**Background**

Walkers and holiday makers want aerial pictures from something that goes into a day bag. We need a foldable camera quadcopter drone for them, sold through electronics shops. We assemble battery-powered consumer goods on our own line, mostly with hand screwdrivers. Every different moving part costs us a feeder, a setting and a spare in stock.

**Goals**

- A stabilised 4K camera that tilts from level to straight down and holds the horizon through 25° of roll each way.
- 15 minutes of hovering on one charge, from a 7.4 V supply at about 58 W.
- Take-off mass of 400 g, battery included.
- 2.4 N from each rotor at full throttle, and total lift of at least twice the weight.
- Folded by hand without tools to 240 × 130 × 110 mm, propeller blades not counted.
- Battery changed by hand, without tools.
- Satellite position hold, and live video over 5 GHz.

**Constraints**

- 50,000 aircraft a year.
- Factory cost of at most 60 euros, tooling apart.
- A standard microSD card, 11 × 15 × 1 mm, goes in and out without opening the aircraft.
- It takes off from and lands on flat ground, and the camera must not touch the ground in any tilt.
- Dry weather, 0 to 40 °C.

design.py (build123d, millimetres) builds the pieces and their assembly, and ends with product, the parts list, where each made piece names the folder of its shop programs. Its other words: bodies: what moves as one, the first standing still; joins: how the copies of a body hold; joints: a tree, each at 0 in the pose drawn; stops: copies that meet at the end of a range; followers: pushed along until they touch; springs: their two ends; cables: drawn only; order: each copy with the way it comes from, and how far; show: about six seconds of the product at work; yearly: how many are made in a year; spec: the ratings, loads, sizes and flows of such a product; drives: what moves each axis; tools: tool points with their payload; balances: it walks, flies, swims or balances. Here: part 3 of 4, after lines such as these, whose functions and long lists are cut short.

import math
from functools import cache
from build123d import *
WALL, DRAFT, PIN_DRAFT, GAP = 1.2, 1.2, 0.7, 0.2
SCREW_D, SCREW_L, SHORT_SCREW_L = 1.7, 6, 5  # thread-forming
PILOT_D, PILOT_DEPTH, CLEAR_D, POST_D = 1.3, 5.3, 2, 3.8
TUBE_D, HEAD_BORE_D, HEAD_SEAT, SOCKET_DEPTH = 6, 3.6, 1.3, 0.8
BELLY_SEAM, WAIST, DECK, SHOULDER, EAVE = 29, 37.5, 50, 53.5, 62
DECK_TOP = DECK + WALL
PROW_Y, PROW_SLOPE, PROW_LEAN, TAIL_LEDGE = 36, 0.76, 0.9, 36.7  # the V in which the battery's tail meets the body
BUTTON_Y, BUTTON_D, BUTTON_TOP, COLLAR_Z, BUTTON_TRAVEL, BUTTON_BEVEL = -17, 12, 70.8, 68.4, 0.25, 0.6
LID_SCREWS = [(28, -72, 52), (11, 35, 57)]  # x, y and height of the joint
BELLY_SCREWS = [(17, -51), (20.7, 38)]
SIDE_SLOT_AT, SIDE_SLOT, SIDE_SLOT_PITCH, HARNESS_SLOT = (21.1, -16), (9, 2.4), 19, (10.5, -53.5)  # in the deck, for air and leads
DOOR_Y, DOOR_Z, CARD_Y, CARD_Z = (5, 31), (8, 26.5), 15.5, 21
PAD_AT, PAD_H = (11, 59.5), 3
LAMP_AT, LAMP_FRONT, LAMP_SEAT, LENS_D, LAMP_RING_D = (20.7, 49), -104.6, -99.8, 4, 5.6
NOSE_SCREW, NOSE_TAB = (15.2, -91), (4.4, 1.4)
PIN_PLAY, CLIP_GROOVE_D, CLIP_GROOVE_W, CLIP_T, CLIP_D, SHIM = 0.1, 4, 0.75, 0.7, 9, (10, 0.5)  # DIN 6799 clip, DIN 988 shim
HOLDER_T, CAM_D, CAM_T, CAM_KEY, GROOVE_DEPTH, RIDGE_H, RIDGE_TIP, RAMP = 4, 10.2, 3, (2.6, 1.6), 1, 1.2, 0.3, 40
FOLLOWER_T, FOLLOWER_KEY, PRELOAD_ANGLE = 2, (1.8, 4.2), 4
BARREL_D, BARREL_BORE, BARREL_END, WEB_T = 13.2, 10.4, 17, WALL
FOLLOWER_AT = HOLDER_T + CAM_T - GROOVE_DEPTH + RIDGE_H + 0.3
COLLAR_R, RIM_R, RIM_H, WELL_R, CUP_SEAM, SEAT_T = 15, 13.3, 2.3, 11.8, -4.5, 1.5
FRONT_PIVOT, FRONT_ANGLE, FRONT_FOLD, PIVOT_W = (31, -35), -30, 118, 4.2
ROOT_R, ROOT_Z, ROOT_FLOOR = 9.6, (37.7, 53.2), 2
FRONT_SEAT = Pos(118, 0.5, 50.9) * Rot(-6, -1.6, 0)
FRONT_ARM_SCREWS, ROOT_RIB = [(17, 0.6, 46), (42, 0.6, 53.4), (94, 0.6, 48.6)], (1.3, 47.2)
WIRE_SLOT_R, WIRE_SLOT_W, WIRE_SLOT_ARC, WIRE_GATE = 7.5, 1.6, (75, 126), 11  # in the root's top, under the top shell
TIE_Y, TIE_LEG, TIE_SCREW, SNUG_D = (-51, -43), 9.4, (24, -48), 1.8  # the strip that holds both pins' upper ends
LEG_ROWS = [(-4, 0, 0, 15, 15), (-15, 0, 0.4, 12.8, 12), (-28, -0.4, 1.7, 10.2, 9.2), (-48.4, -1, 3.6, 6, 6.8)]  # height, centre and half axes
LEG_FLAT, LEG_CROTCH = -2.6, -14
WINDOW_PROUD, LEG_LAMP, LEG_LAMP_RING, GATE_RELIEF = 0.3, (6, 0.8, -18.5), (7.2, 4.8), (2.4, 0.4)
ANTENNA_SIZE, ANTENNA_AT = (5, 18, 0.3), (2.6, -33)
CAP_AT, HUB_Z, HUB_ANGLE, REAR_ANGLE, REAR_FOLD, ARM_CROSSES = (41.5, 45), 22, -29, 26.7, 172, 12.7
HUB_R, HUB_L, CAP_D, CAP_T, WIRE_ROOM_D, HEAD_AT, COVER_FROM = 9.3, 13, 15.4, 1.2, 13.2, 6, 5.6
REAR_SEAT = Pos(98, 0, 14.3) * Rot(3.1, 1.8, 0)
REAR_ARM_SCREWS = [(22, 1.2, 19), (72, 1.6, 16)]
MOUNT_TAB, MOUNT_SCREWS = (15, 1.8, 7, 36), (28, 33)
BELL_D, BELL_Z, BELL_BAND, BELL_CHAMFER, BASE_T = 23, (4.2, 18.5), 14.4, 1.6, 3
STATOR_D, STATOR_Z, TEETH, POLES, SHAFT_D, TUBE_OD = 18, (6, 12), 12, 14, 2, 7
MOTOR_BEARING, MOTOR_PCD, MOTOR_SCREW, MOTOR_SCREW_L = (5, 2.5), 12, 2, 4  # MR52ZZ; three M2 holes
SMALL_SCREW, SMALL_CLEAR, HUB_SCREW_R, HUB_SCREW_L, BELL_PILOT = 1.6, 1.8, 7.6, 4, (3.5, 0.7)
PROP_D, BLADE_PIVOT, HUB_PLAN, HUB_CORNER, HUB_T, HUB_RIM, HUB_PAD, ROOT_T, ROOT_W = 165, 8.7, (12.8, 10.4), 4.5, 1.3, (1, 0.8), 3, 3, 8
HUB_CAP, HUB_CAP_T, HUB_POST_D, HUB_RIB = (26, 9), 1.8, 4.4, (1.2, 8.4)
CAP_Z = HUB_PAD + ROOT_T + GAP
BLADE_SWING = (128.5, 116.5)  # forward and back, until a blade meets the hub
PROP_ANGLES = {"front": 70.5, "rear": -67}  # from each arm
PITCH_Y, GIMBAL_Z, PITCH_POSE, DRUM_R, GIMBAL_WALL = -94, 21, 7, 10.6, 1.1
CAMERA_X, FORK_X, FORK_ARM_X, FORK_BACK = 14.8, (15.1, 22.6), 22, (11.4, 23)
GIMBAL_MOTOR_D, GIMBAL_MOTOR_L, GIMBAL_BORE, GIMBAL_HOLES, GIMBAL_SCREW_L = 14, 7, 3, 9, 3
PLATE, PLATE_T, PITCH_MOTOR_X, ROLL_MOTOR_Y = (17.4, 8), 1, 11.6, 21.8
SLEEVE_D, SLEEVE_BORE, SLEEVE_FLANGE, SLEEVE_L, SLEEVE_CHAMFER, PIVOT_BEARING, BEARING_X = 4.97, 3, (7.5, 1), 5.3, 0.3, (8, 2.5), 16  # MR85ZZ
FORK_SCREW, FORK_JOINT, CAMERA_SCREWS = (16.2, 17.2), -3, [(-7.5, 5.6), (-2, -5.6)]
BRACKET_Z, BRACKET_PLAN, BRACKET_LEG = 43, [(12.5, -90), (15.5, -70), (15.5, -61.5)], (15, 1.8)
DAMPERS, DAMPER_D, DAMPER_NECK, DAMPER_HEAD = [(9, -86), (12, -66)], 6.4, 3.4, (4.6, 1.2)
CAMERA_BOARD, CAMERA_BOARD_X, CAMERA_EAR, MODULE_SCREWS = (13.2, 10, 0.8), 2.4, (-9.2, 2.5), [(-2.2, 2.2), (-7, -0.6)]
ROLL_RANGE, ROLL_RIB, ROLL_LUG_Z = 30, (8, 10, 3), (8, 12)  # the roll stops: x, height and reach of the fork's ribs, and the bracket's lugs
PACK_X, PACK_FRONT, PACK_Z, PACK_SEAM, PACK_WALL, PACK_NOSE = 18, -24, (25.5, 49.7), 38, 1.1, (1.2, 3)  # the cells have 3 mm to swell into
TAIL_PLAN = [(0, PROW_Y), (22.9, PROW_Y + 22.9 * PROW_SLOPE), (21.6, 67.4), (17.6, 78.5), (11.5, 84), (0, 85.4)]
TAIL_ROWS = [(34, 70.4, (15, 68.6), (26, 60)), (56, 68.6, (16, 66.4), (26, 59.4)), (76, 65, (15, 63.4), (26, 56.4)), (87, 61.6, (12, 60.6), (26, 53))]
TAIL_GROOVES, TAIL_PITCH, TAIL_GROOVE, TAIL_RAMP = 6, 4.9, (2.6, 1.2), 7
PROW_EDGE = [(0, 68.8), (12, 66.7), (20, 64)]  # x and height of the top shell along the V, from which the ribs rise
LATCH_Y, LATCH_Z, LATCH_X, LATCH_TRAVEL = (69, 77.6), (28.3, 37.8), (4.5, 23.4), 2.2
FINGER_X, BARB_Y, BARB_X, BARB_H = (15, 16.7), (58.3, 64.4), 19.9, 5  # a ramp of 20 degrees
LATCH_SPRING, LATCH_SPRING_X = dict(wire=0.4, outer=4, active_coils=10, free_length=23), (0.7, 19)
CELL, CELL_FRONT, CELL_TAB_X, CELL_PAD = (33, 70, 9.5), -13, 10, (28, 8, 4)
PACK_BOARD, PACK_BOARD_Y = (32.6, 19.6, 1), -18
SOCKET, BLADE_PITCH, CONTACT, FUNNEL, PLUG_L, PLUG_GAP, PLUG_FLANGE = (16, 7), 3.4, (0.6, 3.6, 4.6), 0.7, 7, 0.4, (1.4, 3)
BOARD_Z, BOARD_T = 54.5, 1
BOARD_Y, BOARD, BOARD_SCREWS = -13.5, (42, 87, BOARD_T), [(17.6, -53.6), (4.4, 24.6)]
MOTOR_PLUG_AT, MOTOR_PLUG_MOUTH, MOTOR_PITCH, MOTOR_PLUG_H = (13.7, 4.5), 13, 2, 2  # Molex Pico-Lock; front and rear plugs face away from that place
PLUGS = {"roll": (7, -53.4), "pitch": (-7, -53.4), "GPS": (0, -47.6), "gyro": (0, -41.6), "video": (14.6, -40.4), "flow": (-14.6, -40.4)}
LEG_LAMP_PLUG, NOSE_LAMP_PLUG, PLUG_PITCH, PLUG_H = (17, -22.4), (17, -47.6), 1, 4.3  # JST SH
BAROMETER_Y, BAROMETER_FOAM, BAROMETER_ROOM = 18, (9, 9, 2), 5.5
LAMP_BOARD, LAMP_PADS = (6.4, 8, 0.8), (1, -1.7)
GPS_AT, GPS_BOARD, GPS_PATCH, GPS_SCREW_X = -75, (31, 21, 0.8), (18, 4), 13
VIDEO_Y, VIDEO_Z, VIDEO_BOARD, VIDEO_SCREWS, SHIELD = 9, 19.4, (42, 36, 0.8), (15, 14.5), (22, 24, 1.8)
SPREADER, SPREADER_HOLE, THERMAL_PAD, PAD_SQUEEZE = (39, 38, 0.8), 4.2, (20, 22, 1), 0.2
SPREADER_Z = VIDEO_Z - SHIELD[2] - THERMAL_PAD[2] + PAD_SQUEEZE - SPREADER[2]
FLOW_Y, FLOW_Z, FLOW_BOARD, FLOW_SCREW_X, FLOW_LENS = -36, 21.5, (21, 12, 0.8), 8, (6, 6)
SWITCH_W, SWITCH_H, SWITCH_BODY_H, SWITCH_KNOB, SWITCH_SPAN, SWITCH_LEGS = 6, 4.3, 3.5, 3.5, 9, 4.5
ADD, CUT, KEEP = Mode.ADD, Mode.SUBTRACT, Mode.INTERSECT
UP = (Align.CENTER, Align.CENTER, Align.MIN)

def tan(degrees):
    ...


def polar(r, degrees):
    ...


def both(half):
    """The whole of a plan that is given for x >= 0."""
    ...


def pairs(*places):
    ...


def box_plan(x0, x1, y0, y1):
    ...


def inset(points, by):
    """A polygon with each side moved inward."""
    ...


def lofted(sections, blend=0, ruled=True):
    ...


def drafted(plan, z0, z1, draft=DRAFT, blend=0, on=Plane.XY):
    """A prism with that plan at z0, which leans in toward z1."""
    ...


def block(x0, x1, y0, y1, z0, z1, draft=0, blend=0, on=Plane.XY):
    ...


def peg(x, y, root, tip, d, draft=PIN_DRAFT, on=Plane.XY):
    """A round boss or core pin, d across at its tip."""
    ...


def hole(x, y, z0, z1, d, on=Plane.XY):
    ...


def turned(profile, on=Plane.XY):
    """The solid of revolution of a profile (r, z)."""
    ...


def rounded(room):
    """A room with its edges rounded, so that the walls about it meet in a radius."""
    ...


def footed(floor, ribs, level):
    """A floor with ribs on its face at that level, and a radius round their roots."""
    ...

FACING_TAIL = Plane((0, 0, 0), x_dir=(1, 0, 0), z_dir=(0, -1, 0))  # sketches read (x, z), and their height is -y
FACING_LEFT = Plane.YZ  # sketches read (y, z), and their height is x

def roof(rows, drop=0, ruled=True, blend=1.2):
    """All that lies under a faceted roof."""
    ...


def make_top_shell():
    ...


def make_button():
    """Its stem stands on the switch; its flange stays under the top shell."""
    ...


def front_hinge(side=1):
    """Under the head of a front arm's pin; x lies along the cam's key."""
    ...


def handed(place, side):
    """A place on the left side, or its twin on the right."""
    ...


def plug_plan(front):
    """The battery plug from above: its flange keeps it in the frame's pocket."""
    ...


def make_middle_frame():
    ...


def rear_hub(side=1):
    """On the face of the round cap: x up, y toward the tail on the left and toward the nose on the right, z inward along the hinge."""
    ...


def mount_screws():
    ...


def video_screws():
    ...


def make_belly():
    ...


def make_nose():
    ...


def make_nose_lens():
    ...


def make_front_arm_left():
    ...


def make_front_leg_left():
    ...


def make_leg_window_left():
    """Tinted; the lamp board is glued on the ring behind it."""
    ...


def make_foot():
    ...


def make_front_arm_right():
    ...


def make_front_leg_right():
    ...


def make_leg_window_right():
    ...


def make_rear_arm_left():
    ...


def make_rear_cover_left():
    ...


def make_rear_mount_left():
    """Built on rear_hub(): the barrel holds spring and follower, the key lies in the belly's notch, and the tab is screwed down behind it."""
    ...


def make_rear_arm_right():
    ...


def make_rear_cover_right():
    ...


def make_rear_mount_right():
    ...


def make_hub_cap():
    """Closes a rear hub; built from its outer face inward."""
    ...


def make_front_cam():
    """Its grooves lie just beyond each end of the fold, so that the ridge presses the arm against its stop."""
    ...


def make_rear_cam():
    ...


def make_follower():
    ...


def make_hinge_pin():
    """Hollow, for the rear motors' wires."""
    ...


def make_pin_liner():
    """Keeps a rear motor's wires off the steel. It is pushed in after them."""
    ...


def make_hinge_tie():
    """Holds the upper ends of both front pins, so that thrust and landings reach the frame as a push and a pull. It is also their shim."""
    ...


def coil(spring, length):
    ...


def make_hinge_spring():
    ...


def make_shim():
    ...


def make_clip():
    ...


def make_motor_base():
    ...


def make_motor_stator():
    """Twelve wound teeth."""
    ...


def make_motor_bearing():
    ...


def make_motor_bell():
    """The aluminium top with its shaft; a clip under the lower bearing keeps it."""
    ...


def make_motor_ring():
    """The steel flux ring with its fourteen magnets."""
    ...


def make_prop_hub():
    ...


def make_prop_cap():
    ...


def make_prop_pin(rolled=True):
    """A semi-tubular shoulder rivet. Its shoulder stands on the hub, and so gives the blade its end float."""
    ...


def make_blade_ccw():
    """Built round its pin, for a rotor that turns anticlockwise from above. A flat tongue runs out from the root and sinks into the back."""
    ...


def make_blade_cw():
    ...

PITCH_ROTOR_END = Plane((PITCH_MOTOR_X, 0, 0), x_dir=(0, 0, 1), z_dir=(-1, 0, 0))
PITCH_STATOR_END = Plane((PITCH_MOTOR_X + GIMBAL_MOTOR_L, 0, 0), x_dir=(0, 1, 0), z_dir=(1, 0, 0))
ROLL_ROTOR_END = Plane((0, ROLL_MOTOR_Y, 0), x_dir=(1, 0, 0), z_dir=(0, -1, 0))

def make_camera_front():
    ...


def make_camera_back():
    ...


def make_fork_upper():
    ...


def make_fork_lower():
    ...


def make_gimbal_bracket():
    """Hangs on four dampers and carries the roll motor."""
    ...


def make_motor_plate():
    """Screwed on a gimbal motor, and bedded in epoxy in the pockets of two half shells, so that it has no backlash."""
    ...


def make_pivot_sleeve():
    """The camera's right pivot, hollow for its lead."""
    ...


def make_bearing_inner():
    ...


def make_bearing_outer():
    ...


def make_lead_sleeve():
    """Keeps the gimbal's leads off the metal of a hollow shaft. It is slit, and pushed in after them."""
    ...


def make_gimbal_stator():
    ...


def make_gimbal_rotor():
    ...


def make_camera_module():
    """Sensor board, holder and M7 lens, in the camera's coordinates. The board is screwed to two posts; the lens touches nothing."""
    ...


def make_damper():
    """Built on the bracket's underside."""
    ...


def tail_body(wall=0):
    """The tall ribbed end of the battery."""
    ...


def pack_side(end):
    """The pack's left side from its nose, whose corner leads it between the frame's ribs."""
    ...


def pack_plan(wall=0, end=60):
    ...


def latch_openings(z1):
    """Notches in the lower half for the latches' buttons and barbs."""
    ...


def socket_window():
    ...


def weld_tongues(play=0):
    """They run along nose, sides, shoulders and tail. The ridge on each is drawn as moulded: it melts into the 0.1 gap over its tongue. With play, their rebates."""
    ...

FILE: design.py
def make_battery_top():
    width, depth = TAIL_GROOVE
    with BuildPart() as grooves:
        for k in range(TAIL_GROOVES):
            x = (k - (TAIL_GROOVES - 1) / 2) * TAIL_PITCH
            add(block(x - width / 2, x + width / 2, PROW_Y - 2, 95, 55, 75, -DRAFT))
        ramp = lambda x, z: [(x, PROW_Y + abs(x) * PROW_SLOPE + along, z + rise) for along, rise in ((-TAIL_RAMP / 2, -1), (2 * TAIL_RAMP, 3), (-TAIL_RAMP / 2, 3))]
        add(lofted([ramp(x, z) for x, z in sorted(both(PROW_EDGE))]))
        add(roof(TAIL_ROWS, depth, blend=2), mode=CUT)
    with BuildPart() as top:
        add(tail_body())
        add(grooves.part, mode=CUT)
        add(drafted(pack_plan(), PACK_SEAM, PACK_Z[1], PIN_DRAFT))
        add(rounded(tail_body(PACK_WALL)), mode=CUT)
        add(rounded(drafted(pack_plan(PACK_WALL, 62), PACK_SEAM - 1, PACK_Z[1] - PACK_WALL, PIN_DRAFT)), mode=CUT)
        add([socket_window(), *weld_tongues(0.05)], mode=CUT)
        for x in (9, -9):  # hold the latches down
            add(block(x - 0.8, x + 0.8, LATCH_Y[0] + 1, LATCH_Y[1] - 1, 66, PACK_SEAM, PIN_DRAFT) & tail_body(PACK_WALL / 2))
    return top.part


@cache
def tray_body(wall=0):
    half = [*pack_side(TAIL_PLAN[2][1]), *TAIL_PLAN[2:]]
    return drafted(inset(both(half), wall), PACK_SEAM + wall, PACK_Z[0] + wall, PIN_DRAFT)


def tray_ribs():
    """They stand on the tray's floor, behind the cells."""
    (front, back), stop, seat, behind = LATCH_Y, LATCH_X[0] - LATCH_TRAVEL, LATCH_SPRING_X[0], CELL_FRONT + CELL[1]
    root, floor = PACK_Z[0] + PACK_WALL / 2, PACK_Z[0] + PACK_WALL
    with BuildPart() as ribs:
        add(block(-12, 12, behind + 0.4, behind + 1.7, root, PACK_SEAM, PIN_DRAFT))  # stops the cells
        add(block(-seat, seat, front - 0.5, back + 0.5, root, PACK_SEAM - 1.2, PIN_DRAFT))  # the springs' seat
        for reach, y0, y1 in ((FINGER_X[0] - LATCH_TRAVEL - 0.5, front - 1.4, front), (PACK_X, back, back + 1.4)):  # the latches slide between these
            add(block(-reach, reach, y0, y1, root, PACK_SEAM - 1, PIN_DRAFT))
        for y0, y1 in ((front - 0.5, front + 1.6), (back - 1.6, back + 0.5)):  # and stop on these
            add(block(-stop, stop, y0, y1, root, PACK_SEAM - 2, PIN_DRAFT))
        add(block(-PACK_X - 2, PACK_X + 2, (front + back) / 2 - 0.6, (front + back) / 2 + 0.6, root, LATCH_Z[0] - 0.05, PIN_DRAFT))
    return footed(block(-30, 30, behind - 5, back + 5, PACK_Z[0], floor), ribs.solids(), floor)


def make_battery_bottom():
    floor = PACK_Z[0] + PACK_WALL / 2
    with BuildPart() as bottom:
        add(tray_body())
        add(drafted(both([(0, PROW_Y + 1), *TAIL_PLAN[1:3]]), PACK_SEAM, PACK_SEAM - 1, 0))  # closes the tail's overhang
        add(rounded(tray_body(PACK_WALL)), mode=CUT)
        add(weld_tongues())
        add(tray_ribs() & tray_body(PACK_WALL / 2))
        for side in (1, -1):
            add(block(*sorted((side * 15.2, side * (PACK_X - 0.6))), PACK_BOARD_Y - 1.5, PACK_BOARD_Y + 0.5, floor, PACK_SEAM - PACK_BOARD[1] / 2, PIN_DRAFT))  # the board stands on this
            for y in (PACK_BOARD_Y - PACK_BOARD[2] - 1.6, PACK_BOARD_Y):  # the board's slot
                add(block(*sorted((side * 15, side * (PACK_X - 0.5))), y, y + 1.6, floor, PACK_SEAM, PIN_DRAFT))
                add(block(*sorted((side * 15.3, side * (PACK_X - PACK_WALL - 0.05))), y + 0.25, y + 1.35, PACK_SEAM - 0.5, PACK_SEAM + 1.5, 2))  # locates the upper half for the weld
        tip = TAIL_PLAN[-1][1] - PACK_WALL
        add(block(-3, 3, tip - 2, tip + 0.3, floor, PACK_SEAM - 0.5, PIN_DRAFT))
        add(block(-2.6, 2.6, tip - 1.7, tip - 0.5, PACK_SEAM - 1, PACK_SEAM + 1.5, 2))
        add([socket_window(), *latch_openings(PACK_SEAM + 1)], mode=CUT)
    return bottom.part


def make_latch():
    """Button, finger and barb in one, built round the button's middle line. It slides along x, and is long so that it does not cock."""
    y, high, (inner, outer) = sum(LATCH_Y) / 2, (LATCH_Z[1] - LATCH_Z[0]) / 2, LATCH_X
    wide, parting = (LATCH_Y[1] - LATCH_Y[0]) / 2, sum(FINGER_X) / 2
    steps = [(x, abs(x - parting) * tan(0.55) + dome) for x, dome in ((inner, 0), (parting, 0), (outer - 2.2, 0), (outer - 0.9, 0.6), (outer, 1.8))]
    with BuildPart() as latch:
        add(lofted([[(x, *p) for p in inset(box_plan(-wide, wide, -high, high), less)] for x, less in steps], 2.6))
        add(block(BARB_Y[0] - y, 0, -BARB_H / 2, BARB_H / 2, *FINGER_X, on=FACING_LEFT))
        add(drafted([(FINGER_X[1], BARB_Y[0] - y), (PACK_X, BARB_Y[0] - y), (BARB_X, BARB_Y[1] - y - 0.9), (BARB_X, BARB_Y[1] - y), (FINGER_X[1], BARB_Y[1] - y)], -BARB_H / 2, BARB_H / 2, 0))
        add(peg(0, 0, inner - 1, LATCH_SPRING_X[1], LATCH_SPRING["outer"] + 0.8, on=FACING_LEFT), mode=CUT)
        with Locations((outer + 4.6, 0, 0)):
            Sphere(5, mode=CUT)  # a dimple for the finger
    return latch.part


def make_latch_spring():
    return coil(LATCH_SPRING, LATCH_SPRING_X[1] - LATCH_SPRING_X[0])


def make_cell():
    width, length, thick = CELL
    with BuildPart() as cell:
        add(block(-width / 2, width / 2, 0, length, 0, thick))
        fillet(cell.edges().filter_by(Axis.Y), 1.5)
        for x in (CELL_TAB_X, -CELL_TAB_X):  # tabs
            add(block(x - 3, x + 3, -2, 0, thick / 2 - 0.15, thick / 2 + 0.15))
    return cell.part


def make_cell_pad():
    return plain_board(CELL_PAD, corner=2)


def contact_blades(steps):
    """Four blades, or their slots. steps: distance from the socket's face, and how much wider they are there."""
    thick, high, _ = CONTACT
    return [lofted([[(a, PACK_FRONT + y, z) for a, z in inset(box_plan(x - thick / 2, x + thick / 2, -high / 2, high / 2), -grow)] for y, grow in steps])
            for x in [(k - 1.5) * BLADE_PITCH for k in range(4)]]


def make_battery_socket():
    width, height = SOCKET
    with BuildPart() as socket:
        add(block(-width / 2, width / 2, PACK_FRONT, PACK_BOARD_Y - PACK_BOARD[2], -height / 2, height / 2))
        add(contact_blades([(0, FUNNEL), (FUNNEL + 0.3, 0.02), (CONTACT[2] + 0.1, 0.02)]), mode=CUT)
    return socket.part


def make_battery_plug():
    """Hangs under the main board, into which its four tails are soldered."""
    length = CONTACT[2]
    with BuildPart() as plug:
        add(drafted(plug_plan(PACK_FRONT - PLUG_GAP), -SOCKET[1] / 2, BOARD_Z - PACK_SEAM, 0))
        chamfer(plug.edges().group_by(Axis.Z)[0], 0.5)
        add(contact_blades([(-1, 0), (length - 0.6, 0), (length, -0.2)]))
    return plug.part


# ---------------------------------------------------------------- boards, modules and screws


def plain_board(size, holes=(), d=CLEAR_D, corner=1):
    with BuildPart() as board:
        with BuildSketch():
            RectangleRounded(*size[:2], corner)
            if holes:
                with Locations(*holes):
                    Circle(d / 2, mode=CUT)
        extrude(amount=size[2])
    return board.part


def make_main_board():
    return plain_board(BOARD, [(x, y - BOARD_Y) for x, y in pairs(*BOARD_SCREWS)], corner=2)


def make_battery_board():
    return plain_board(PACK_BOARD)


def make_lamp_board():
    return plain_board(LAMP_BOARD)


def make_heat_spreader():
    return plain_board(SPREADER, [(x, y - VIDEO_Y) for x, y in video_screws()], SPREADER_HOLE, 2)


def make_thermal_pad():
    return plain_board(THERMAL_PAD)


def make_barometer_ring():
    return plain_board(BAROMETER_FOAM, [(0, 0)], BAROMETER_ROOM)


def make_barometer_foam():
    """Open-celled, like the ring under it: they keep draught and light off the barometer."""
    return plain_board(BAROMETER_FOAM)


def make_gps_module():
    with BuildPart() as module:
        add(plain_board(GPS_BOARD, pairs((GPS_SCREW_X, 0))))
        with Locations((0, 0, GPS_BOARD[2])):
            Box(GPS_PATCH[0], GPS_PATCH[0], GPS_PATCH[1], align=UP)
        add(block(-6, 6, -7, 7, -2, 0))
        add(block(10, 14.5, 4, 10, GPS_BOARD[2], 3.6))  # its socket
    return module.part


def make_video_module():
    thick = VIDEO_BOARD[2]
    with BuildPart() as module:
        add(plain_board(VIDEO_BOARD, [(x, y - VIDEO_Y) for x, y in video_screws()]))
        add(block(-SHIELD[0] / 2, SHIELD[0] / 2, -SHIELD[1] / 2, SHIELD[1] / 2, -SHIELD[2], 0))
        add(block(8, VIDEO_BOARD[0] / 2, CARD_Y - VIDEO_Y - 6.5, CARD_Y - VIDEO_Y + 6, thick, thick + 1.7))  # microSD socket
        add(block(-8, 8, -17.5, -13.5, thick, thick + 2.4))  # sockets for the camera and the main board
        add([hole(x, -15.5, thick, thick + 1.6, 2) for x in (10.5, -10.5)])  # U.FL
    return module.part


def make_flow_module():
    with BuildPart() as module:
        add(plain_board(FLOW_BOARD, pairs((FLOW_SCREW_X, 0))))
        add(block(-4, 4, -4, 4, -2.5, 0))
        add(hole(0, 0, 0, -FLOW_LENS[1], FLOW_LENS[0]))
        add(block(-4, 4, -5.5, -2, FLOW_BOARD[2], 3.4))  # its socket
    return module.part


def make_antenna():
    return plain_board(ANTENNA_SIZE)


def make_switch_body():
    with BuildPart() as body:
        Box(SWITCH_W, SWITCH_W, SWITCH_BODY_H, align=UP)
        with GridLocations(0, SWITCH_LEGS, 1, 2):
            Box(SWITCH_SPAN, 0.7, 0.3, align=UP)
        add(hole(0, 0, SWITCH_BODY_H - 0.8 - BUTTON_TRAVEL, SWITCH_BODY_H, SWITCH_KNOB + GAP), mode=CUT)
    return body.part


def make_switch_knob():
    with BuildPart() as knob:
        add(hole(0, 0, SWITCH_BODY_H - 0.8, SWITCH_H, SWITCH_KNOB))
    return knob.part


def make_tail_pad():
    with BuildPart() as pad:
        add(turned([(0, 0), (4, 0), (3.35, -PAD_H), (0, -PAD_H)]))
    return pad.part


def pan_screw(d, length, head, height, point):
    with BuildPart() as screw:
        add(turned([(0, height), (head * 0.33, height), (head / 2, height / 2), (head / 2, 0), (d / 2, 0), (d / 2, point - length), (max(d / 2 - point / 2, 0.15), -length), (0, -length)]))
        with Locations((0, 0, height)):
            for turn in (0, 90):
                Box(d, d / 4, height, rotation=(0, 0, turn), mode=CUT)
    return screw.part


def make_shell_screw():
    return pan_screw(SCREW_D, SCREW_L, 3.2, 1.4, 1.4)


def make_board_screw():
    return pan_screw(SCREW_D, SHORT_SCREW_L, 3.2, 1.4, 1.4)


def make_motor_screw():
    return pan_screw(MOTOR_SCREW, MOTOR_SCREW_L, 4, 1.6, 0.25)


def make_hub_screw():
    return pan_screw(SMALL_SCREW, HUB_SCREW_L, 3.2, 1.3, 0.2)


def make_gimbal_screw():
    return pan_screw(SMALL_SCREW, GIMBAL_SCREW_L, 3.2, 1.3, 0.2)


# ---------------------------------------------------------------- places

SIDES = {"left": 1, "right": -1}
FLIP = Rot(180, 0, 0)  # a screw that is driven from below
FRONT_ARM = Pos(*FRONT_PIVOT) * Rot(0, 0, FRONT_ANGLE) * Pos(0, -PIVOT_W)
REAR_ARM = Pos(*CAP_AT) * Pos(*polar(-ARM_CROSSES, HUB_ANGLE)) * Rot(0, 0, REAR_ANGLE)
CORNERS = [f"{end} {hand}" for end in ("front", "rear") for hand in SIDES]
CLOCKWISE = ("front left", "rear right")


def corners(front, rear):
    """The four places of what each arm has, from the left ones."""
    return [handed(place, side) for place in (front, rear) for side in (1, -1)]


ARMS = corners(FRONT_ARM, REAR_ARM)
MOTORS = corners(FRONT_ARM * FRONT_SEAT, REAR_ARM * REAR_SEAT)
ROTORS = corners(FRONT_ARM * FRONT_SEAT * Rot(0, 0, PROP_ANGLES["front"]), REAR_ARM * REAR_SEAT * Rot(0, 0, PROP_ANGLES["rear"]))
HUBS = [rotor * Pos(0, 0, BELL_Z[1]) for rotor in ROTORS]
BLADES = {corner: [hub * Rot(0, 0, turn) * Pos(BLADE_PIVOT, 0, HUB_PAD + (ROOT_T + GAP) / 2) for turn in (0, 180)] for corner, hub in zip(CORNERS, HUBS)}
HINGES = corners(front_hinge(), rear_hub() * Pos(0, 0, HEAD_AT))

BARRELS = corners(FRONT_ARM * Pos(0, PIVOT_W, ROOT_Z[1] - BARREL_END), rear_hub() * Pos(0, 0, HEAD_AT) * Rot(0, 0, -PRELOAD_ANGLE))
FORK = Pos(0, PITCH_Y, GIMBAL_Z)
CAMERA = FORK * Rot(PITCH_POSE, 0, 0)
PLATES = [CAMERA * PITCH_ROTOR_END.location, FORK * PITCH_STATOR_END.location, FORK * ROLL_ROTOR_END.location]
PITCH_STATOR, PITCH_ROTOR, ROLL_MOTOR = PLATES[1] * Rot(0, 180, 0), PLATES[0] * Pos(0, 0, -GIMBAL_MOTOR_L), PLATES[2] * Pos(0, 0, -GIMBAL_MOTOR_L)
LEG_LAMPS = [handed(FRONT_ARM * FRONT_SEAT * Pos(LEG_LAMP[0] - LAMP_BOARD[2], *LEG_LAMP[1:]) * FACING_LEFT.location, side) for side in (1, -1)]
NOSE_LAMPS = [Pos(x, LAMP_SEAT + LAMP_BOARD[2], z) * FACING_TAIL.location for x, z in pairs(LAMP_AT)]
ANTENNAS = [handed(FRONT_ARM * FRONT_SEAT * Pos(LEG_FLAT + WALL, *ANTENNA_AT) * FACING_LEFT.location, side) for side in (1, -1)]
LATCHES = [Pos(0, sum(LATCH_Y) / 2, sum(LATCH_Z) / 2) * Rot(0, turn, 0) for turn in (0, 180)]
CELLS = [Pos(0, CELL_FRONT, PACK_Z[0] + PACK_WALL + k * CELL[2]) for k in range(2)]
SWITCH = Pos(0, BUTTON_Y, BOARD_Z + BOARD_T)

if __name__ == "__main__":
    shell_screw, board_screw, motor_screw, hub_screw, gimbal_screw = make_shell_screw(), make_board_screw(), make_motor_screw(), make_hub_screw(), make_gimbal_screw()
    motor_base, motor_stator, motor_bearing, motor_bell, motor_ring = make_motor_base(), make_motor_stator(), make_motor_bearing(), make_motor_bell(), make_motor_ring()
    prop_hub, prop_cap, prop_pin, blade_cw, blade_ccw = make_prop_hub(), make_prop_cap(), make_prop_pin(), make_blade_cw(), make_blade_ccw()
    front_cam, rear_cam, follower, hinge_pin, hinge_spring, shim, clip = make_front_cam(), make_rear_cam(), make_follower(), make_hinge_pin(), make_hinge_spring(), make_shim(), make_clip()
    nose_lens, lamp_board, antenna, foot, tail_pad, hub_cap = make_nose_lens(), make_lamp_board(), make_antenna(), make_foot(), make_tail_pad(), make_hub_cap()
    motor_plate, damper, latch, latch_spring, cell = make_motor_plate(), make_damper(), make_latch(), make_latch_spring(), make_cell()
    gimbal_stator, gimbal_rotor, pin_liner, lead_sleeve = make_gimbal_stator(), make_gimbal_rotor(), make_pin_liner(), make_lead_sleeve()
    assembly = Compound(children=[
        Location() * make_middle_frame(),  # Middle frame-1
        Location() * make_top_shell(),  # Top shell-1
        Location() * make_belly(),  # Belly-1
        Location() * make_nose(),  # Nose-1
        *[Pos(x, LAMP_FRONT + 2.8, z) * FACING_TAIL.location * nose_lens for x, z in pairs(LAMP_AT)],  # Nose lens
        Pos(0, BUTTON_Y, BUTTON_TOP) * make_button(),  # Button-1
        *[Pos(x, y, PAD_H) * tail_pad for x, y in pairs(PAD_AT)],  # Tail pad
        *[Pos(x, y, joint - HEAD_SEAT) * FLIP * shell_screw for x, y, joint in pairs(*LID_SCREWS)],  # Lid screw
        *[Pos(x, y, BELLY_SEAM - HEAD_SEAT) * FLIP * shell_screw for x, y in pairs(*BELLY_SCREWS)],  # Belly screw
        *[Pos(x, y, DECK_TOP + NOSE_TAB[1]) * board_screw for x, y in pairs(NOSE_SCREW)],  # Nose screw
        ARMS[0] * make_front_arm_left(),  # Front arm left-1
        ARMS[1] * make_front_arm_right(),  # Front arm right-1
        ARMS[0] * make_front_leg_left(),  # Front leg left-1
        ARMS[1] * make_front_leg_right(),  # Front leg right-1
        MOTORS[0] * make_leg_window_left(),  # Leg window left-1
        MOTORS[1] * make_leg_window_right(),  # Leg window right-1
        *[handed(FRONT_ARM * FRONT_SEAT * Pos(0, LEG_ROWS[-1][2], LEG_ROWS[-1][0]), side) * foot for side in (1, -1)],  # Foot
        ARMS[2] * make_rear_arm_left(),  # Rear arm left-1
        ARMS[3] * make_rear_arm_right(),  # Rear arm right-1
        ARMS[2] * make_rear_cover_left(),  # Rear cover left-1
        ARMS[3] * make_rear_cover_right(),  # Rear cover right-1
        rear_hub(1) * make_rear_mount_left(),  # Rear mount left-1
        rear_hub(-1) * make_rear_mount_right(),  # Rear mount right-1
        *[rear_hub(side) * hub_cap for side in (1, -1)],  # Hub cap
        *[Pos(x, y, MOUNT_TAB[0] + MOUNT_TAB[1]) * shell_screw for x, y in mount_screws()],  # Mount screw
        *[handed(FRONT_ARM * Pos(u, w, joint - HEAD_SEAT) * FLIP, side) * shell_screw for side in (1, -1) for u, w, joint in FRONT_ARM_SCREWS],  # Front arm screw
        *[handed(REAR_ARM * Pos(u, w, joint - HEAD_SEAT) * FLIP, side) * shell_screw for side in (1, -1) for u, w, joint in REAR_ARM_SCREWS],  # Rear arm screw
        *[hinge * hinge_pin for hinge in HINGES],  # Hinge pin
        *[hinge * Pos(0, 0, HOLDER_T) * front_cam for hinge in HINGES[:2]],  # Front cam
        *[hinge * Pos(0, 0, HOLDER_T) * rear_cam for hinge in HINGES[2:]],  # Rear cam
        *[barrel * Pos(0, 0, FOLLOWER_AT) * follower for barrel in BARRELS],  # Follower
        *[barrel * Pos(0, 0, FOLLOWER_AT + FOLLOWER_T) * hinge_spring for barrel in BARRELS],  # Hinge spring
        *[hinge * Pos(0, 0, BARREL_END) * shim for hinge in HINGES[2:]],  # Shim
        Pos(0, 0, ROOT_Z[1]) * make_hinge_tie(),  # Hinge tie-1
        *[Pos(x, y, ROOT_Z[1] + SHIM[1]) * board_screw for x, y in pairs(TIE_SCREW)],  # Tie screw
        *[hinge * Pos(0, 0, BARREL_END + SHIM[1] + 0.03) * clip for hinge in HINGES],  # Clip
        *[hinge * pin_liner for hinge in HINGES[2:]],  # Pin liner
        *[motor * motor_base for motor in MOTORS],  # Motor base
        *[motor * motor_stator for motor in MOTORS],  # Motor stator
        *[motor * Pos(0, 0, z) * motor_bearing for motor in MOTORS for z in (1, STATOR_Z[1] + 1 - MOTOR_BEARING[1])],  # Motor bearing
        *[rotor * motor_bell for rotor in ROTORS],  # Motor bell
        *[rotor * motor_ring for rotor in ROTORS],  # Motor magnets
        *[motor * Pos(*polar(MOTOR_PCD / 2, a), -SEAT_T) * FLIP * motor_screw for motor in MOTORS for a in (0, 120, 240)],  # Motor screw
        *[hub * prop_hub for hub in HUBS],  # Propeller hub
        *[hub * Pos(0, 0, CAP_Z) * prop_cap for hub in HUBS],  # Propeller cap
        *[hub * Pos(x, 0, CAP_Z + HUB_CAP_T) * prop_pin for hub in HUBS for x in (BLADE_PIVOT, 0, -BLADE_PIVOT)],  # Propeller pin
        *[hub * Pos(0, y, HUB_T) * hub_screw for hub in HUBS for y in (HUB_SCREW_R, -HUB_SCREW_R)],  # Hub screw
        *[place * blade_cw for corner in CLOCKWISE for place in BLADES[corner]],  # Blade CW
        *[place * blade_ccw for corner in CORNERS if corner not in CLOCKWISE for place in BLADES[corner]],  # Blade CCW
        Location() * make_gimbal_bracket(),  # Gimbal bracket-1
        *[Pos(x, y, BRACKET_Z) * damper for x, y in pairs(*DAMPERS)],  # Damper
        ROLL_MOTOR * gimbal_stator,  # Roll stator-1
        ROLL_MOTOR * gimbal_rotor,  # Roll rotor-1
        *[ROLL_MOTOR * Pos(0, y, -BRACKET_LEG[1] - 0.15) * FLIP * hub_screw for y in (GIMBAL_HOLES / 2, -GIMBAL_HOLES / 2)],  # Bracket screw
        FORK * make_fork_upper(),  # Fork upper-1
        FORK * make_fork_lower(),  # Fork lower-1
        *[FORK * Pos(x, y, FORK_JOINT - HEAD_SEAT) * FLIP * shell_screw for x, y in pairs(FORK_SCREW)],  # Fork screw
        PITCH_STATOR * gimbal_stator,  # Pitch stator-1
        PITCH_ROTOR * gimbal_rotor,  # Pitch rotor-1
        *[plate * motor_plate for plate in PLATES],  # Motor plate
        *[plate * Pos(0, y, PLATE_T) * gimbal_screw for plate in PLATES for y in (GIMBAL_HOLES / 2, -GIMBAL_HOLES / 2)],  # Plate screw
        CAMERA * make_camera_front(),  # Camera front-1
        CAMERA * make_camera_back(),  # Camera back-1
        CAMERA * make_camera_module(),  # Camera module-1
        *[CAMERA * Pos(x, CAMERA_BOARD[2], z) * Rot(-90, 0, 0) * board_screw for x, z in MODULE_SCREWS],  # Module screw
        *[CAMERA * Pos(x, HEAD_SEAT, z) * Rot(-90, 0, 0) * shell_screw for x, z in CAMERA_SCREWS],  # Camera screw
        CAMERA * Pos(GIMBAL_WALL - CAMERA_X, 0, 0) * Rot(0, -90, 0) * make_pivot_sleeve(),  # Pivot sleeve-1
        CAMERA * Pos(-BEARING_X, 0, 0) * Rot(0, -90, 0) * make_bearing_inner(),  # Pivot bearing inner-1
        FORK * Pos(-BEARING_X, 0, 0) * Rot(0, -90, 0) * make_bearing_outer(),  # Pivot bearing outer-1
        *[place * lead_sleeve for place in (CAMERA * Pos(GIMBAL_WALL - CAMERA_X - SLEEVE_L - GAP, 0, 0) * FACING_LEFT.location, ROLL_MOTOR * Pos(0, 0, GAP))],  # Lead sleeve
        Location() * make_battery_top(),  # Battery top-1
        Location() * make_battery_bottom(),  # Battery bottom-1
        *[place * latch for place in LATCHES],  # Latch
        *[place * Pos(LATCH_SPRING_X[0], 0, 0) * Rot(0, 90, 0) * latch_spring for place in LATCHES],  # Latch spring
        *[place * cell for place in CELLS],  # Cell
        CELLS[1] * Pos(0, CELL_PAD[1] / 2, CELL[2]) * make_cell_pad(),  # Cell pad-1
        Pos(0, PACK_BOARD_Y, PACK_SEAM) * FACING_TAIL.location * make_battery_board(),  # Battery board-1
        Pos(0, 0, PACK_SEAM) * make_battery_socket(),  # Battery socket-1
        Pos(0, 0, PACK_SEAM) * make_battery_plug(),  # Battery plug-1
        Pos(0, BOARD_Y, BOARD_Z) * make_main_board(),  # Main board-1
        Pos(0, BAROMETER_Y, BOARD_Z + BOARD_T) * make_barometer_ring(),  # Barometer ring-1
        Pos(0, BAROMETER_Y, BOARD_Z + BOARD_T + BAROMETER_FOAM[2]) * make_barometer_foam(),  # Barometer foam-1
        *[Pos(x, y, BOARD_Z + BOARD_T) * board_screw for x, y in pairs(*BOARD_SCREWS)],  # Board screw
        SWITCH * make_switch_body(),  # Switch body-1
        SWITCH * make_switch_knob(),  # Switch knob-1
        *[place * lamp_board for place in LEG_LAMPS + NOSE_LAMPS],  # Lamp board
        *[place * antenna for place in ANTENNAS],  # Antenna
        Pos(0, GPS_AT, BOARD_Z) * make_gps_module(),  # GPS module-1
        *[Pos(x, GPS_AT, BOARD_Z + GPS_BOARD[2]) * board_screw for x, in pairs((GPS_SCREW_X,))],  # GPS screw
        Pos(0, VIDEO_Y, SPREADER_Z) * make_heat_spreader(),  # Heat spreader-1
        Pos(0, VIDEO_Y, SPREADER_Z + SPREADER[2]) * make_thermal_pad(),  # Thermal pad-1
        Pos(0, VIDEO_Y, VIDEO_Z) * make_video_module(),  # Video module-1
        *[Pos(x, y, VIDEO_Z + VIDEO_BOARD[2]) * board_screw for x, y in video_screws()],  # Video screw
        Pos(0, FLOW_Y, FLOW_Z) * make_flow_module(),  # Flow module-1
        *[Pos(x, FLOW_Y, FLOW_Z + FLOW_BOARD[2]) * board_screw for x, in pairs((FLOW_SCREW_X,))],  # Flow screw
    ])


# ---------------------------------------------------------------- the product

GREY, DARK, BLACK = "#aeb0b3 plastic", "#3d3d3f plastic", "#1f1f21 plastic"


def spot(place, *point):
    return [round(v, 3) for v in (place * Pos(*point)).position]


def way(place, *direction):
    return [round(v, 5) for v in (place * Pos(*direction)).position - place.position]


def copies(name, *numbers):
    return [f"{name}-{k}" for k in numbers]


def share(name, k, each):
    """The copies that belong to corner k, where each corner has that many."""
    return copies(name, *range(k * each + 1, (k + 1) * each + 1))


def made(names, material, finish, **more):
    return {name: {"folder": name.lower().replace(" ", "_"), "material": material, "finish": finish, **more} for name in names}


def bought(names, what, material, finish, grams, **more):
    return {name: {"bought": what, "material": material, "finish": finish, "grams": grams, **more} for name in names}


def standard(names, what, finish="blackened steel"):
    return {name: {"bought": what, "finish": finish} for name in names}


def tapped(d, pitch, places, z0, z1):
    return [{"male": False, "d": d, "pitch": pitch, "from": [*p, z0], "to": [*p, z1]} for p in places]


def handed_names(*names):
    return [f"{name} {hand}" for name in names for hand in SIDES]


MOTOR = "brushless outrunner motor 1806, 1800 KV, 7.4 V, 6 A, shaft 2"
GIMBAL_MOTOR = "brushless gimbal motor 1104, 7.4 V, 0.5 A, hollow shaft, Hall sensors"
GIMBAL_TAPS = [(0, GIMBAL_HOLES / 2), (0, -GIMBAL_HOLES / 2)]
pieces = {
    **made(["Middle frame", "Top shell", "Belly", "Nose", "Button", "Hub cap"], "ABS", GREY),
    **made(handed_names("Front arm", "Front leg", "Rear arm", "Rear cover", "Rear mount"), "PA6-GF30", GREY),
    **made(["Battery top", "Battery bottom"], "PC-ABS V0", GREY),
    **made(["Nose lens"], "PC", "clear"),
    **made(handed_names("Leg window"), "PC", "#3a2b24 plastic"),
    **made(["Foot"], "rubber", "black rubber"),
    **made(["Front cam", "Rear cam"], "PA6-GF30", BLACK),
    **made(["Follower"], "acetal (POM)", "white plastic"),
    **made(["Latch"], "acetal (POM)", GREY),
    **made(["Hinge pin"], "free-cutting steel 11SMnPb30", "nickel"),
    **made(["Hinge spring", "Latch spring", "Hinge tie"], "stainless steel 304", "steel"),
    **made(["Propeller hub", "Propeller cap", "Blade CW", "Blade CCW"], "PA6-GF30", DARK),
    **made(["Propeller pin"], "cold-heading steel C10C", "nickel", set=True),
    **made(["Gimbal bracket"], "PC", BLACK),
    **made(["Fork upper", "Fork lower", "Camera front", "Camera back"], "ABS", "#2c2c2e plastic"),
    **made(["Motor plate", "Heat spreader"], "aluminium 5052-H32", "aluminium"),
    **made(["Pivot sleeve"], "brass C360", "brass"),
    **made(["Cell pad", "Barometer ring", "Barometer foam"], "foam", "black foam"),
    **made(["Thermal pad"], "silicone", "grey rubber"),
    **made(["Main board", "Battery board", "Lamp board"], "FR4", "green"),
    **bought(["Motor base"], MOTOR, "aluminium", "aluminium", 2.9, threads=tapped(MOTOR_SCREW, 0.4, [polar(MOTOR_PCD / 2, a) for a in (0, 120, 240)], 0, BASE_T)),
    **bought(["Motor stator"], MOTOR, "copper on silicon steel", "copper", 7),
    **bought(["Motor bearing"], MOTOR, "steel", "steel", 0.2),
    **bought(["Motor bell"], MOTOR, "aluminium and steel", "aluminium", 2.7, threads=tapped(SMALL_SCREW, 0.35, [(0, HUB_SCREW_R), (0, -HUB_SCREW_R)], BELL_Z[1], BELL_Z[1] - 3)),
    **bought(["Motor magnets"], MOTOR, "steel and neodymium", "steel", 5),
    **bought(["Roll stator", "Pitch stator"], GIMBAL_MOTOR, "aluminium and copper", "black anodised", 2.4, threads=tapped(SMALL_SCREW, 0.35, GIMBAL_TAPS, 0, 2.6)),
    **bought(["Roll rotor", "Pitch rotor"], GIMBAL_MOTOR, "steel and neodymium", "black anodised", 2.1, threads=tapped(SMALL_SCREW, 0.35, GIMBAL_TAPS, GIMBAL_MOTOR_L, GIMBAL_MOTOR_L - 2.2)),
    **bought(["Pivot bearing inner", "Pivot bearing outer"], "ball bearing MR85ZZ 5 x 8 x 2.5", "steel", "steel", 0.2),
    **bought(["Camera module"], "camera module 4K, M7 lens, with gyro, 3.3 V 0.5 W", "glass and plastic", "black glass", 3),
    **bought(["Damper"], "silicone damper ball 6.4 x 10.6", "silicone", "black rubber", 0.2),
    **bought(["Pin liner"], "PTFE sleeving 2.7 x 3.3, one end flared", "PTFE", "white plastic", 0.1),
    **bought(["Lead sleeve"], "rubber cable sleeve 2.4 x 3 x 8", "rubber", "black rubber", 0.03),
    **bought(["Cell"], "lithium polymer pouch cell 953370, 3.7 V, 2200 mAh, 15 C", "lithium polymer", "aluminium", 46),
    **bought(["Battery socket"], "blade battery socket, 4 poles, 30 A", "PA6 and brass", "black plastic", 1.2),
    **bought(["Battery plug"], "blade battery plug for a circuit board, right angle, 20 high, 4 poles, 30 A", "PA6 and brass", "black plastic", 3.5),
    **bought(["Switch body"], "tactile switch 6 x 6 x 4.3, surface mount, 3.5 N", "pa6", "black plastic", 0.25),
    **bought(["Switch knob"], "tactile switch 6 x 6 x 4.3, surface mount, 3.5 N", "pom", "grey plastic", 0.025),
    **bought(["GPS module"], "GPS and compass module, 18 mm patch, 3.3 V 0.15 W", "ceramic and FR4", "beige", 8),
    **bought(["Video module"], "5 GHz video and 2.4 GHz radio module with microSD socket, 5 V 2 W", "FR4", "green", 8),
    **bought(["Flow module"], "optical-flow camera module, 3.3 V 0.1 W", "FR4", "black plastic", 1.2),
    **bought(["Antenna"], "adhesive flexible dipole antenna 18 x 5", "polyimide", "black plastic", 0.1),
    **bought(["Shim"], "shim ring 5 x 10 x 0.5, steel, DIN 988", "steel", "steel", 0.23),
    **standard(["Clip"], "DIN6799 4"),
    **standard(["Tail pad"], "FOOT 8x3", "black rubber"),
    **standard(["Lid screw", "Belly screw", "Mount screw", "Front arm screw", "Rear arm screw", "Fork screw", "Camera screw"], f"TAPPING {SCREW_D}x{SCREW_L}"),
    **standard(["Nose screw", "Tie screw", "Module screw", "Board screw", "GPS screw", "Video screw", "Flow screw"], f"TAPPING {SCREW_D}x{SHORT_SCREW_L}"),
    # The three kinds of machine screw come with a thread-locking patch, which their standard names leave out
    **standard(["Motor screw"], f"ISO7045 M{MOTOR_SCREW}x{MOTOR_SCREW_L}"),
    **standard(["Hub screw", "Bracket screw"], f"ISO7045 M{SMALL_SCREW}x{HUB_SCREW_L}", "nickel"),
    **standard(["Plate screw"], f"ISO7045 M{SMALL_SCREW}x{GIMBAL_SCREW_L}"),
}

bodies = {"body": []}
joins = [["Nose lens-1", "Nose-1", "glue"], ["Nose lens-2", "Nose-1", "glue"], ["Lamp board-3", "Nose-1", "glue"], ["Lamp board-4", "Nose-1", "glue"],
         ["Tail pad-1", "Belly-1", "glue"], ["Tail pad-2", "Belly-1", "glue"], ["Switch body-1", "Main board-1", "solder"], ["Thermal pad-1", "Heat spreader-1", "glue"],
         ["Battery top-1", "Battery bottom-1", "weld"], ["Battery socket-1", "Battery board-1", "solder"], ["Cell-1", "Battery bottom-1", "glue"], ["Cell-2", "Cell-1", "glue"],
         ["Cell pad-1", "Cell-2", "glue"], ["Pivot bearing inner-1", "Pivot sleeve-1", "glue"], ["Battery plug-1", "Main board-1", "solder"],
         ["Barometer ring-1", "Main board-1", "glue"], ["Barometer foam-1", "Barometer ring-1", "glue"],
         ["Motor plate-1", "Camera front-1", "glue"], ["Motor plate-2", "Fork lower-1", "glue"], ["Motor plate-3", "Fork lower-1", "glue"],
         ["Lead sleeve-1", "Pivot sleeve-1", "press"], ["Lead sleeve-2", "Roll rotor-1", "press"]]
joints, stops, followers, springs, drives, cables, arm_steps, propeller_steps = [], [], [], [], [], [], {}, []
DOWN, ABOVE = [0, 0, -1], [0, 0, 1]


def put(what, direction, travel):
    return {"put": what if isinstance(what, list) else [what], "from": direction, "travel": travel}


def hinge(name, on, moves, place, turn=1, **more):
    return {"name": name, "type": "hinge", "on": on, "moves": moves, "at": spot(place, 0, 0, 0), "axis": way(place, 0, 0, turn), **more}


def slide(name, on, moves, at, axis, travel, **more):
    return {"name": name, "type": "slide", "on": on, "moves": moves, "at": at, "axis": axis, "range": travel, **more}


# Each propeller is turned along its arm before that arm folds; the rear arms go first
def stowed(corner):
    return {f"{corner} rotor": -PROP_ANGLES[corner.split()[0]]}


for k, corner in enumerate(CORNERS):
    (end, hand), n, front = corner.split(), k + 1, k < 2
    side, pair = SIDES[hand], k % 2 + 1
    arm, rotor, fold, detent = (f"{corner} {word}" for word in ("arm", "bell", "fold", "detent"))
    shell, under = f"{end.title()} arm {hand}-1", f"Front leg {hand}-1" if front else f"Rear cover {hand}-1"
    cam, mount, motor_axis, pin_axis = f"{end.title()} cam-{pair}", f"Rear mount {hand}-1", way(MOTORS[k], 0, 0, 1), way(HINGES[k], 0, 0, 1)
    stator, bell = [f"Motor base-{n}", f"Motor stator-{n}", *share("Motor bearing", k, 2)], [f"Motor bell-{n}", f"Motor magnets-{n}"]
    pins, blades = share("Propeller pin", k, 3), share("Blade CW" if corner in CLOCKWISE else "Blade CCW", k // 2, 2)
    extras = [f"Leg window {hand}-1", f"Foot-{pair}", f"Lamp board-{pair}", f"Antenna-{pair}"] if front else [f"Hub cap-{pair}", cam, f"Hinge pin-{n}", f"Clip-{n}", f"Pin liner-{pair}"]
    screws = share(f"{end.title()} arm screw", k % 2, len(FRONT_ARM_SCREWS if front else REAR_ARM_SCREWS))
    bodies[arm] = [shell, under, *stator, *share("Motor screw", k, 3), *screws, *extras]
    bodies[rotor] = [*bell, f"Propeller hub-{n}", f"Propeller cap-{n}", *pins, *share("Hub screw", k, 2)]
    bodies[f"{corner} follower"] = [f"Follower-{n}"]
    joins += [*[[pin, f"Propeller hub-{n}", "stake"] for pin in pins], [f"Hinge pin-{n}", "Middle frame-1" if front else shell, "press"]]
    joins += [[extras[0], under, "glue"], [extras[1], under, "glue"], [extras[2], extras[0], "glue"], [extras[3], under, "glue"]] if front else [[extras[0], shell, "glue"], [extras[4], extras[2], "press"]]

    barrel, travel = (arm if front else "body"), FRONT_FOLD if front else REAR_FOLD
    first = {**stowed(corner), **({**stowed(f"rear {hand}"), f"rear {hand} fold": REAR_FOLD} if front else {})}
    joints += [hinge(fold, "body", arm, HINGES[k], side, range=[0, travel], after=first, holds_by=[f"Follower-{n}", cam], lifted=True),
               slide(detent, barrel, f"{corner} follower", spot(BARRELS[k], 0, 0, FOLLOWER_AT), pin_axis, [-0.3, GROOVE_DEPTH]),
               hinge(f"{corner} rotor", arm, rotor, MOTORS[k], side)]
    stops += [{"joint": fold, "at": at, "between": [under, "Middle frame-1"] if front else [shell, mount]} for at in (0, travel)]
    followers += [{"joint": detent, "between": [f"Follower-{n}", cam], "toward": -1}]
    springs += [{"copy": f"Hinge spring-{n}", "from": [f"{corner} follower", spot(BARRELS[k], 0, 0, FOLLOWER_AT + FOLLOWER_T)], "to": [barrel, spot(BARRELS[k], 0, 0, BARREL_END - WEB_T)]}]
    drives += [{"joint": f"{corner} rotor", "by": [stator[0], bell[0]], "rated": 0.018, "peak": 0.03, "speed": 57000}]
    ahead, behind = BLADE_SWING  # a blade hangs loose at rest; hovering, 37 N of its own spin holds it straight
    swing = [-ahead, behind] if front else [-behind, ahead]
    for m, (blade, place) in enumerate(zip(blades, BLADES[corner])):
        bodies[f"{corner} blade {m + 1}"] = [blade]
        joints += [hinge(f"{corner} blade {m + 1} fold", rotor, f"{corner} blade {m + 1}", place, side, range=swing, holds_by="load")]
        stops += [{"joint": f"{corner} blade {m + 1} fold", "at": at, "between": [blade, f"Propeller hub-{n}"]} for at in swing]

    back, into_barrel = [-v for v in motor_axis], [-v for v in pin_axis]
    loading = [put(f"Hinge spring-{n}", into_barrel, 20), put(f"Follower-{n}", into_barrel, 20)]  # in view of the keys; their grease keeps them in the barrel
    steps = [put(shell, ABOVE, 10), put(stator + bell, motor_axis, 30), put(share("Motor screw", k, 3), back, 20)]
    if front:
        outward = way(MOTORS[k], 1, 0, 0)
        steps += [{"group": f"{corner} leg", "steps": [put(under, ABOVE, 10), put(extras[3], motor_axis, 50),
                                                       {"group": f"{corner} lamp", "steps": [put(extras[0], ABOVE, 10), put(extras[2], [-v for v in outward], 10)]},
                                                       put(f"@{corner} lamp", outward, 20), put(extras[1], back, 10)]},
                  put(f"@{corner} leg", DOWN, 30), put(screws, DOWN, 30), *loading]
    else:
        outward = into_barrel
        steps += [put(under, DOWN, 20), put(screws, DOWN, 20), put(f"Hinge pin-{n}", outward, 30), put(cam, pin_axis, 20),
                  {"group": f"{corner} mount", "steps": [put(mount, ABOVE, 10), *loading]}, put(f"@{corner} mount", pin_axis, 30),
                  put(f"Shim-{pair}", pin_axis, 20), put(f"Clip-{n}", ABOVE, 20), put(extras[4], outward, 30), put(extras[0], outward, 10)]
    arm_steps[corner] = [{"group": arm, "steps": steps}]
    if front:
        arm_steps[corner] += [put(f"Hinge pin-{n}", DOWN, 30), put(cam, ABOVE, 30), put(f"@{arm}", ABOVE, 60)]
    else:
        arm_steps[corner] += [put(f"@{arm}", outward, 40), put(share("Mount screw", k - 2, 2), ABOVE, 30)]
    propeller_steps += [{"group": f"{corner} propeller", "steps": [put(f"Propeller hub-{n}", ABOVE, 10), put(blades, motor_axis, 10), put(f"Propeller cap-{n}", motor_axis, 10), put(pins, motor_axis, 12)]},
                        put(f"@{corner} propeller", motor_axis, 20), put(share("Hub screw", k, 2), motor_axis, 15)]

bodies |= {
    "fork": ["Fork upper-1", "Fork lower-1", *copies("Fork screw", 1, 2), "Roll rotor-1", "Pitch stator-1", *copies("Motor plate", 2, 3), *copies("Plate screw", 3, 4, 5, 6), "Pivot bearing outer-1", "Lead sleeve-2"],
    "camera": ["Camera front-1", "Camera back-1", "Camera module-1", *copies("Module screw", 1, 2), *copies("Camera screw", 1, 2), "Pitch rotor-1", "Motor plate-1", *copies("Plate screw", 1, 2), "Pivot sleeve-1", "Pivot bearing inner-1", "Lead sleeve-1"],
    "battery": ["Battery top-1", "Battery bottom-1", *copies("Cell", 1, 2), "Cell pad-1", "Battery board-1", "Battery socket-1", *copies("Latch spring", 1, 2)],
    "left latch": ["Latch-1"], "right latch": ["Latch-2"], "button": ["Button-1", "Switch knob-1"]}
joints += [hinge("gimbal roll", "body", "fork", ROLL_MOTOR, range=[-ROLL_RANGE, ROLL_RANGE]),
           hinge("gimbal pitch", "fork", "camera", FORK * FACING_LEFT.location, range=[-PITCH_POSE - 15, 90 - PITCH_POSE]),
           slide("battery slide", "body", "battery", [0, 0, PACK_SEAM], [0, 1, 0], [0, 100], comes_out=True, holds_by=["Latch-1", "Middle frame-1"],
                 after={f"{hand} latch press": LATCH_TRAVEL for hand in SIDES}),
           *[slide(f"{hand} latch press", "battery", f"{hand} latch", spot(place, LATCH_X[1], 0, 0), [-side, 0, 0], [0, LATCH_TRAVEL]) for (hand, side), place in zip(SIDES.items(), LATCHES)],
           slide("button press", "body", "button", [0, BUTTON_Y, BUTTON_TOP], DOWN, [0, BUTTON_TRAVEL], holds_by=["Switch knob-1", "Switch body-1"])]
stops += [{"joint": "gimbal roll", "at": at, "between": ["Fork upper-1", "Gimbal bracket-1"]} for at in (-ROLL_RANGE, ROLL_RANGE)]
springs += [{"copy": f"Latch spring-{k + 1}", "from": ["battery", spot(place, LATCH_SPRING_X[0], 0, 0)], "to": [f"{hand} latch", spot(place, LATCH_SPRING_X[1], 0, 0)]}
            for k, (hand, place) in enumerate(zip(SIDES, LATCHES))]
drives += [{"joint": f"gimbal {axis}", "by": [f"{axis.title()} stator-1", f"{axis.title()} rotor-1"], "rated": 0.002, "peak": 0.005, "speed": 100} for axis in ("roll", "pitch")]


def lead(d, colour, body, *points):
    """A cable through (x, y, z) points, which lie on that body until another is named. A point may bring its direction: (point, direction)."""
    stations = []
    for item in points:
        if isinstance(item, str):
            body = item
        else:
            stations.append((body, *[Vector(v) for v in (item if len(item) == 2 else (item,))]))
    through = []
    for k, (on, here, *given) in enumerate(stations):
        before, after = stations[max(k - 1, 0)][1], stations[min(k + 1, len(stations) - 1)][1]
        heading = given[0] if given else sum((v.normalized() for v in (here - before, after - here) if v.length), Vector())
        through.append([on, [round(v, 2) for v in here], [round(v, 3) for v in heading.normalized()]])
    return {"d": d, "finish": f"{colour} rubber", "through": through}


def side_by_side(starts, ends, cable):
    """Thin leads along one way, which fan out to their own terminals: starts and ends give each lead's shift there."""
    leads = []
    for m, (start, end) in enumerate(zip(starts, ends)):
        in_bundle = Vector(0.25, 0.25, 0.4) * (m - (len(starts) - 1) / 2)
        shifts = [Vector(start), *[in_bundle] * (len(cable["through"]) - 2), Vector(end)]
        leads += [{**cable, "through": [[body, [round(v, 2) for v in Vector(at) + shift], heading] for (body, at, heading), shift in zip(cable["through"], shifts)]}]
    return leads


def poles(axis, *places):
    """Terminals in a row, so many plug pitches from the row's middle."""
    return [Vector(axis) * PLUG_PITCH * place for place in places]


def on(place, point, direction=None):
    return (spot(place, *point), way(place, *direction)) if direction else spot(place, *point)


def through_front_arm(k, d, z, angle):
    """From the motor's collar along the arm, round the hinge's barrel and up through the slot at that angle."""
    side, bend = SIDE_OF[k], 4.5 * d
    root = lambda a: ARMS[k] * Pos(0, PIVOT_W * side) * Rot(0, 0, a * side) * Pos(WIRE_SLOT_R, 0)
    turn = angle - math.degrees(bend / WIRE_SLOT_R)
    along = [on(ARMS[k], (u, w * side, h)) for u, w, h in ((95, 5, z - 1.2), (85, 5, z - 0.4), (42, 5, z), (24, 5, z), (12, 6.4, z))]
    round_barrel = [on(root(a), (0, 0, z), (0, side, 0)) for a in ((45, turn) if turn > 60 else (turn,))]
    return [*along, *round_barrel, *[on(root(angle), (0, 0, h), ABOVE) for h in (z + bend, ROOT_Z[1] + 0.4) if h < ROOT_Z[1] - 1 or h > max(ROOT_Z[1], z + bend)], "body"]


def into_plug(x, y):
    return ((x, y, BOARD_Z + BOARD_T + PLUG_H), DOWN)


def into_motor_plug(side, end, pole):
    """end: -1 for a front motor, 1 for a rear one."""
    x, y = MOTOR_PLUG_AT
    return [((side * (x + pole * MOTOR_PITCH), y + end * (MOTOR_PLUG_MOUTH + reach), BOARD_Z + BOARD_T + MOTOR_PLUG_H / 2 + reach / 10), (0, -end, 0)) for reach in (2, 0)]


def round_board(side, name):
    """Up through the deck, round the main board's front edge and back over it."""
    (x, y), (end, back) = HARNESS_SLOT, PLUGS[name]
    return [((side * x, y + 0.6, 40), ABOVE), ((side * x, y, DECK), ABOVE), ((side * (x + 1), y - 2.6, DECK_TOP + 1.6), NOSEWARD), ((side * (x + 2.4), y - 5.2, BOARD_Z + 1.4), ABOVE),
            ((side * (x + 3), y + 3, 62.6), TAIL), ((end, back - 4, 63.2), TAIL), into_plug(end, back)]


SIDE_OF, PHASES = (1, -1, 1, -1), ("red", "black", "white")
TAIL, NOSEWARD, LEFT, RIGHT = [0, 1, 0], [0, -1, 0], [1, 0, 0], [-1, 0, 0]
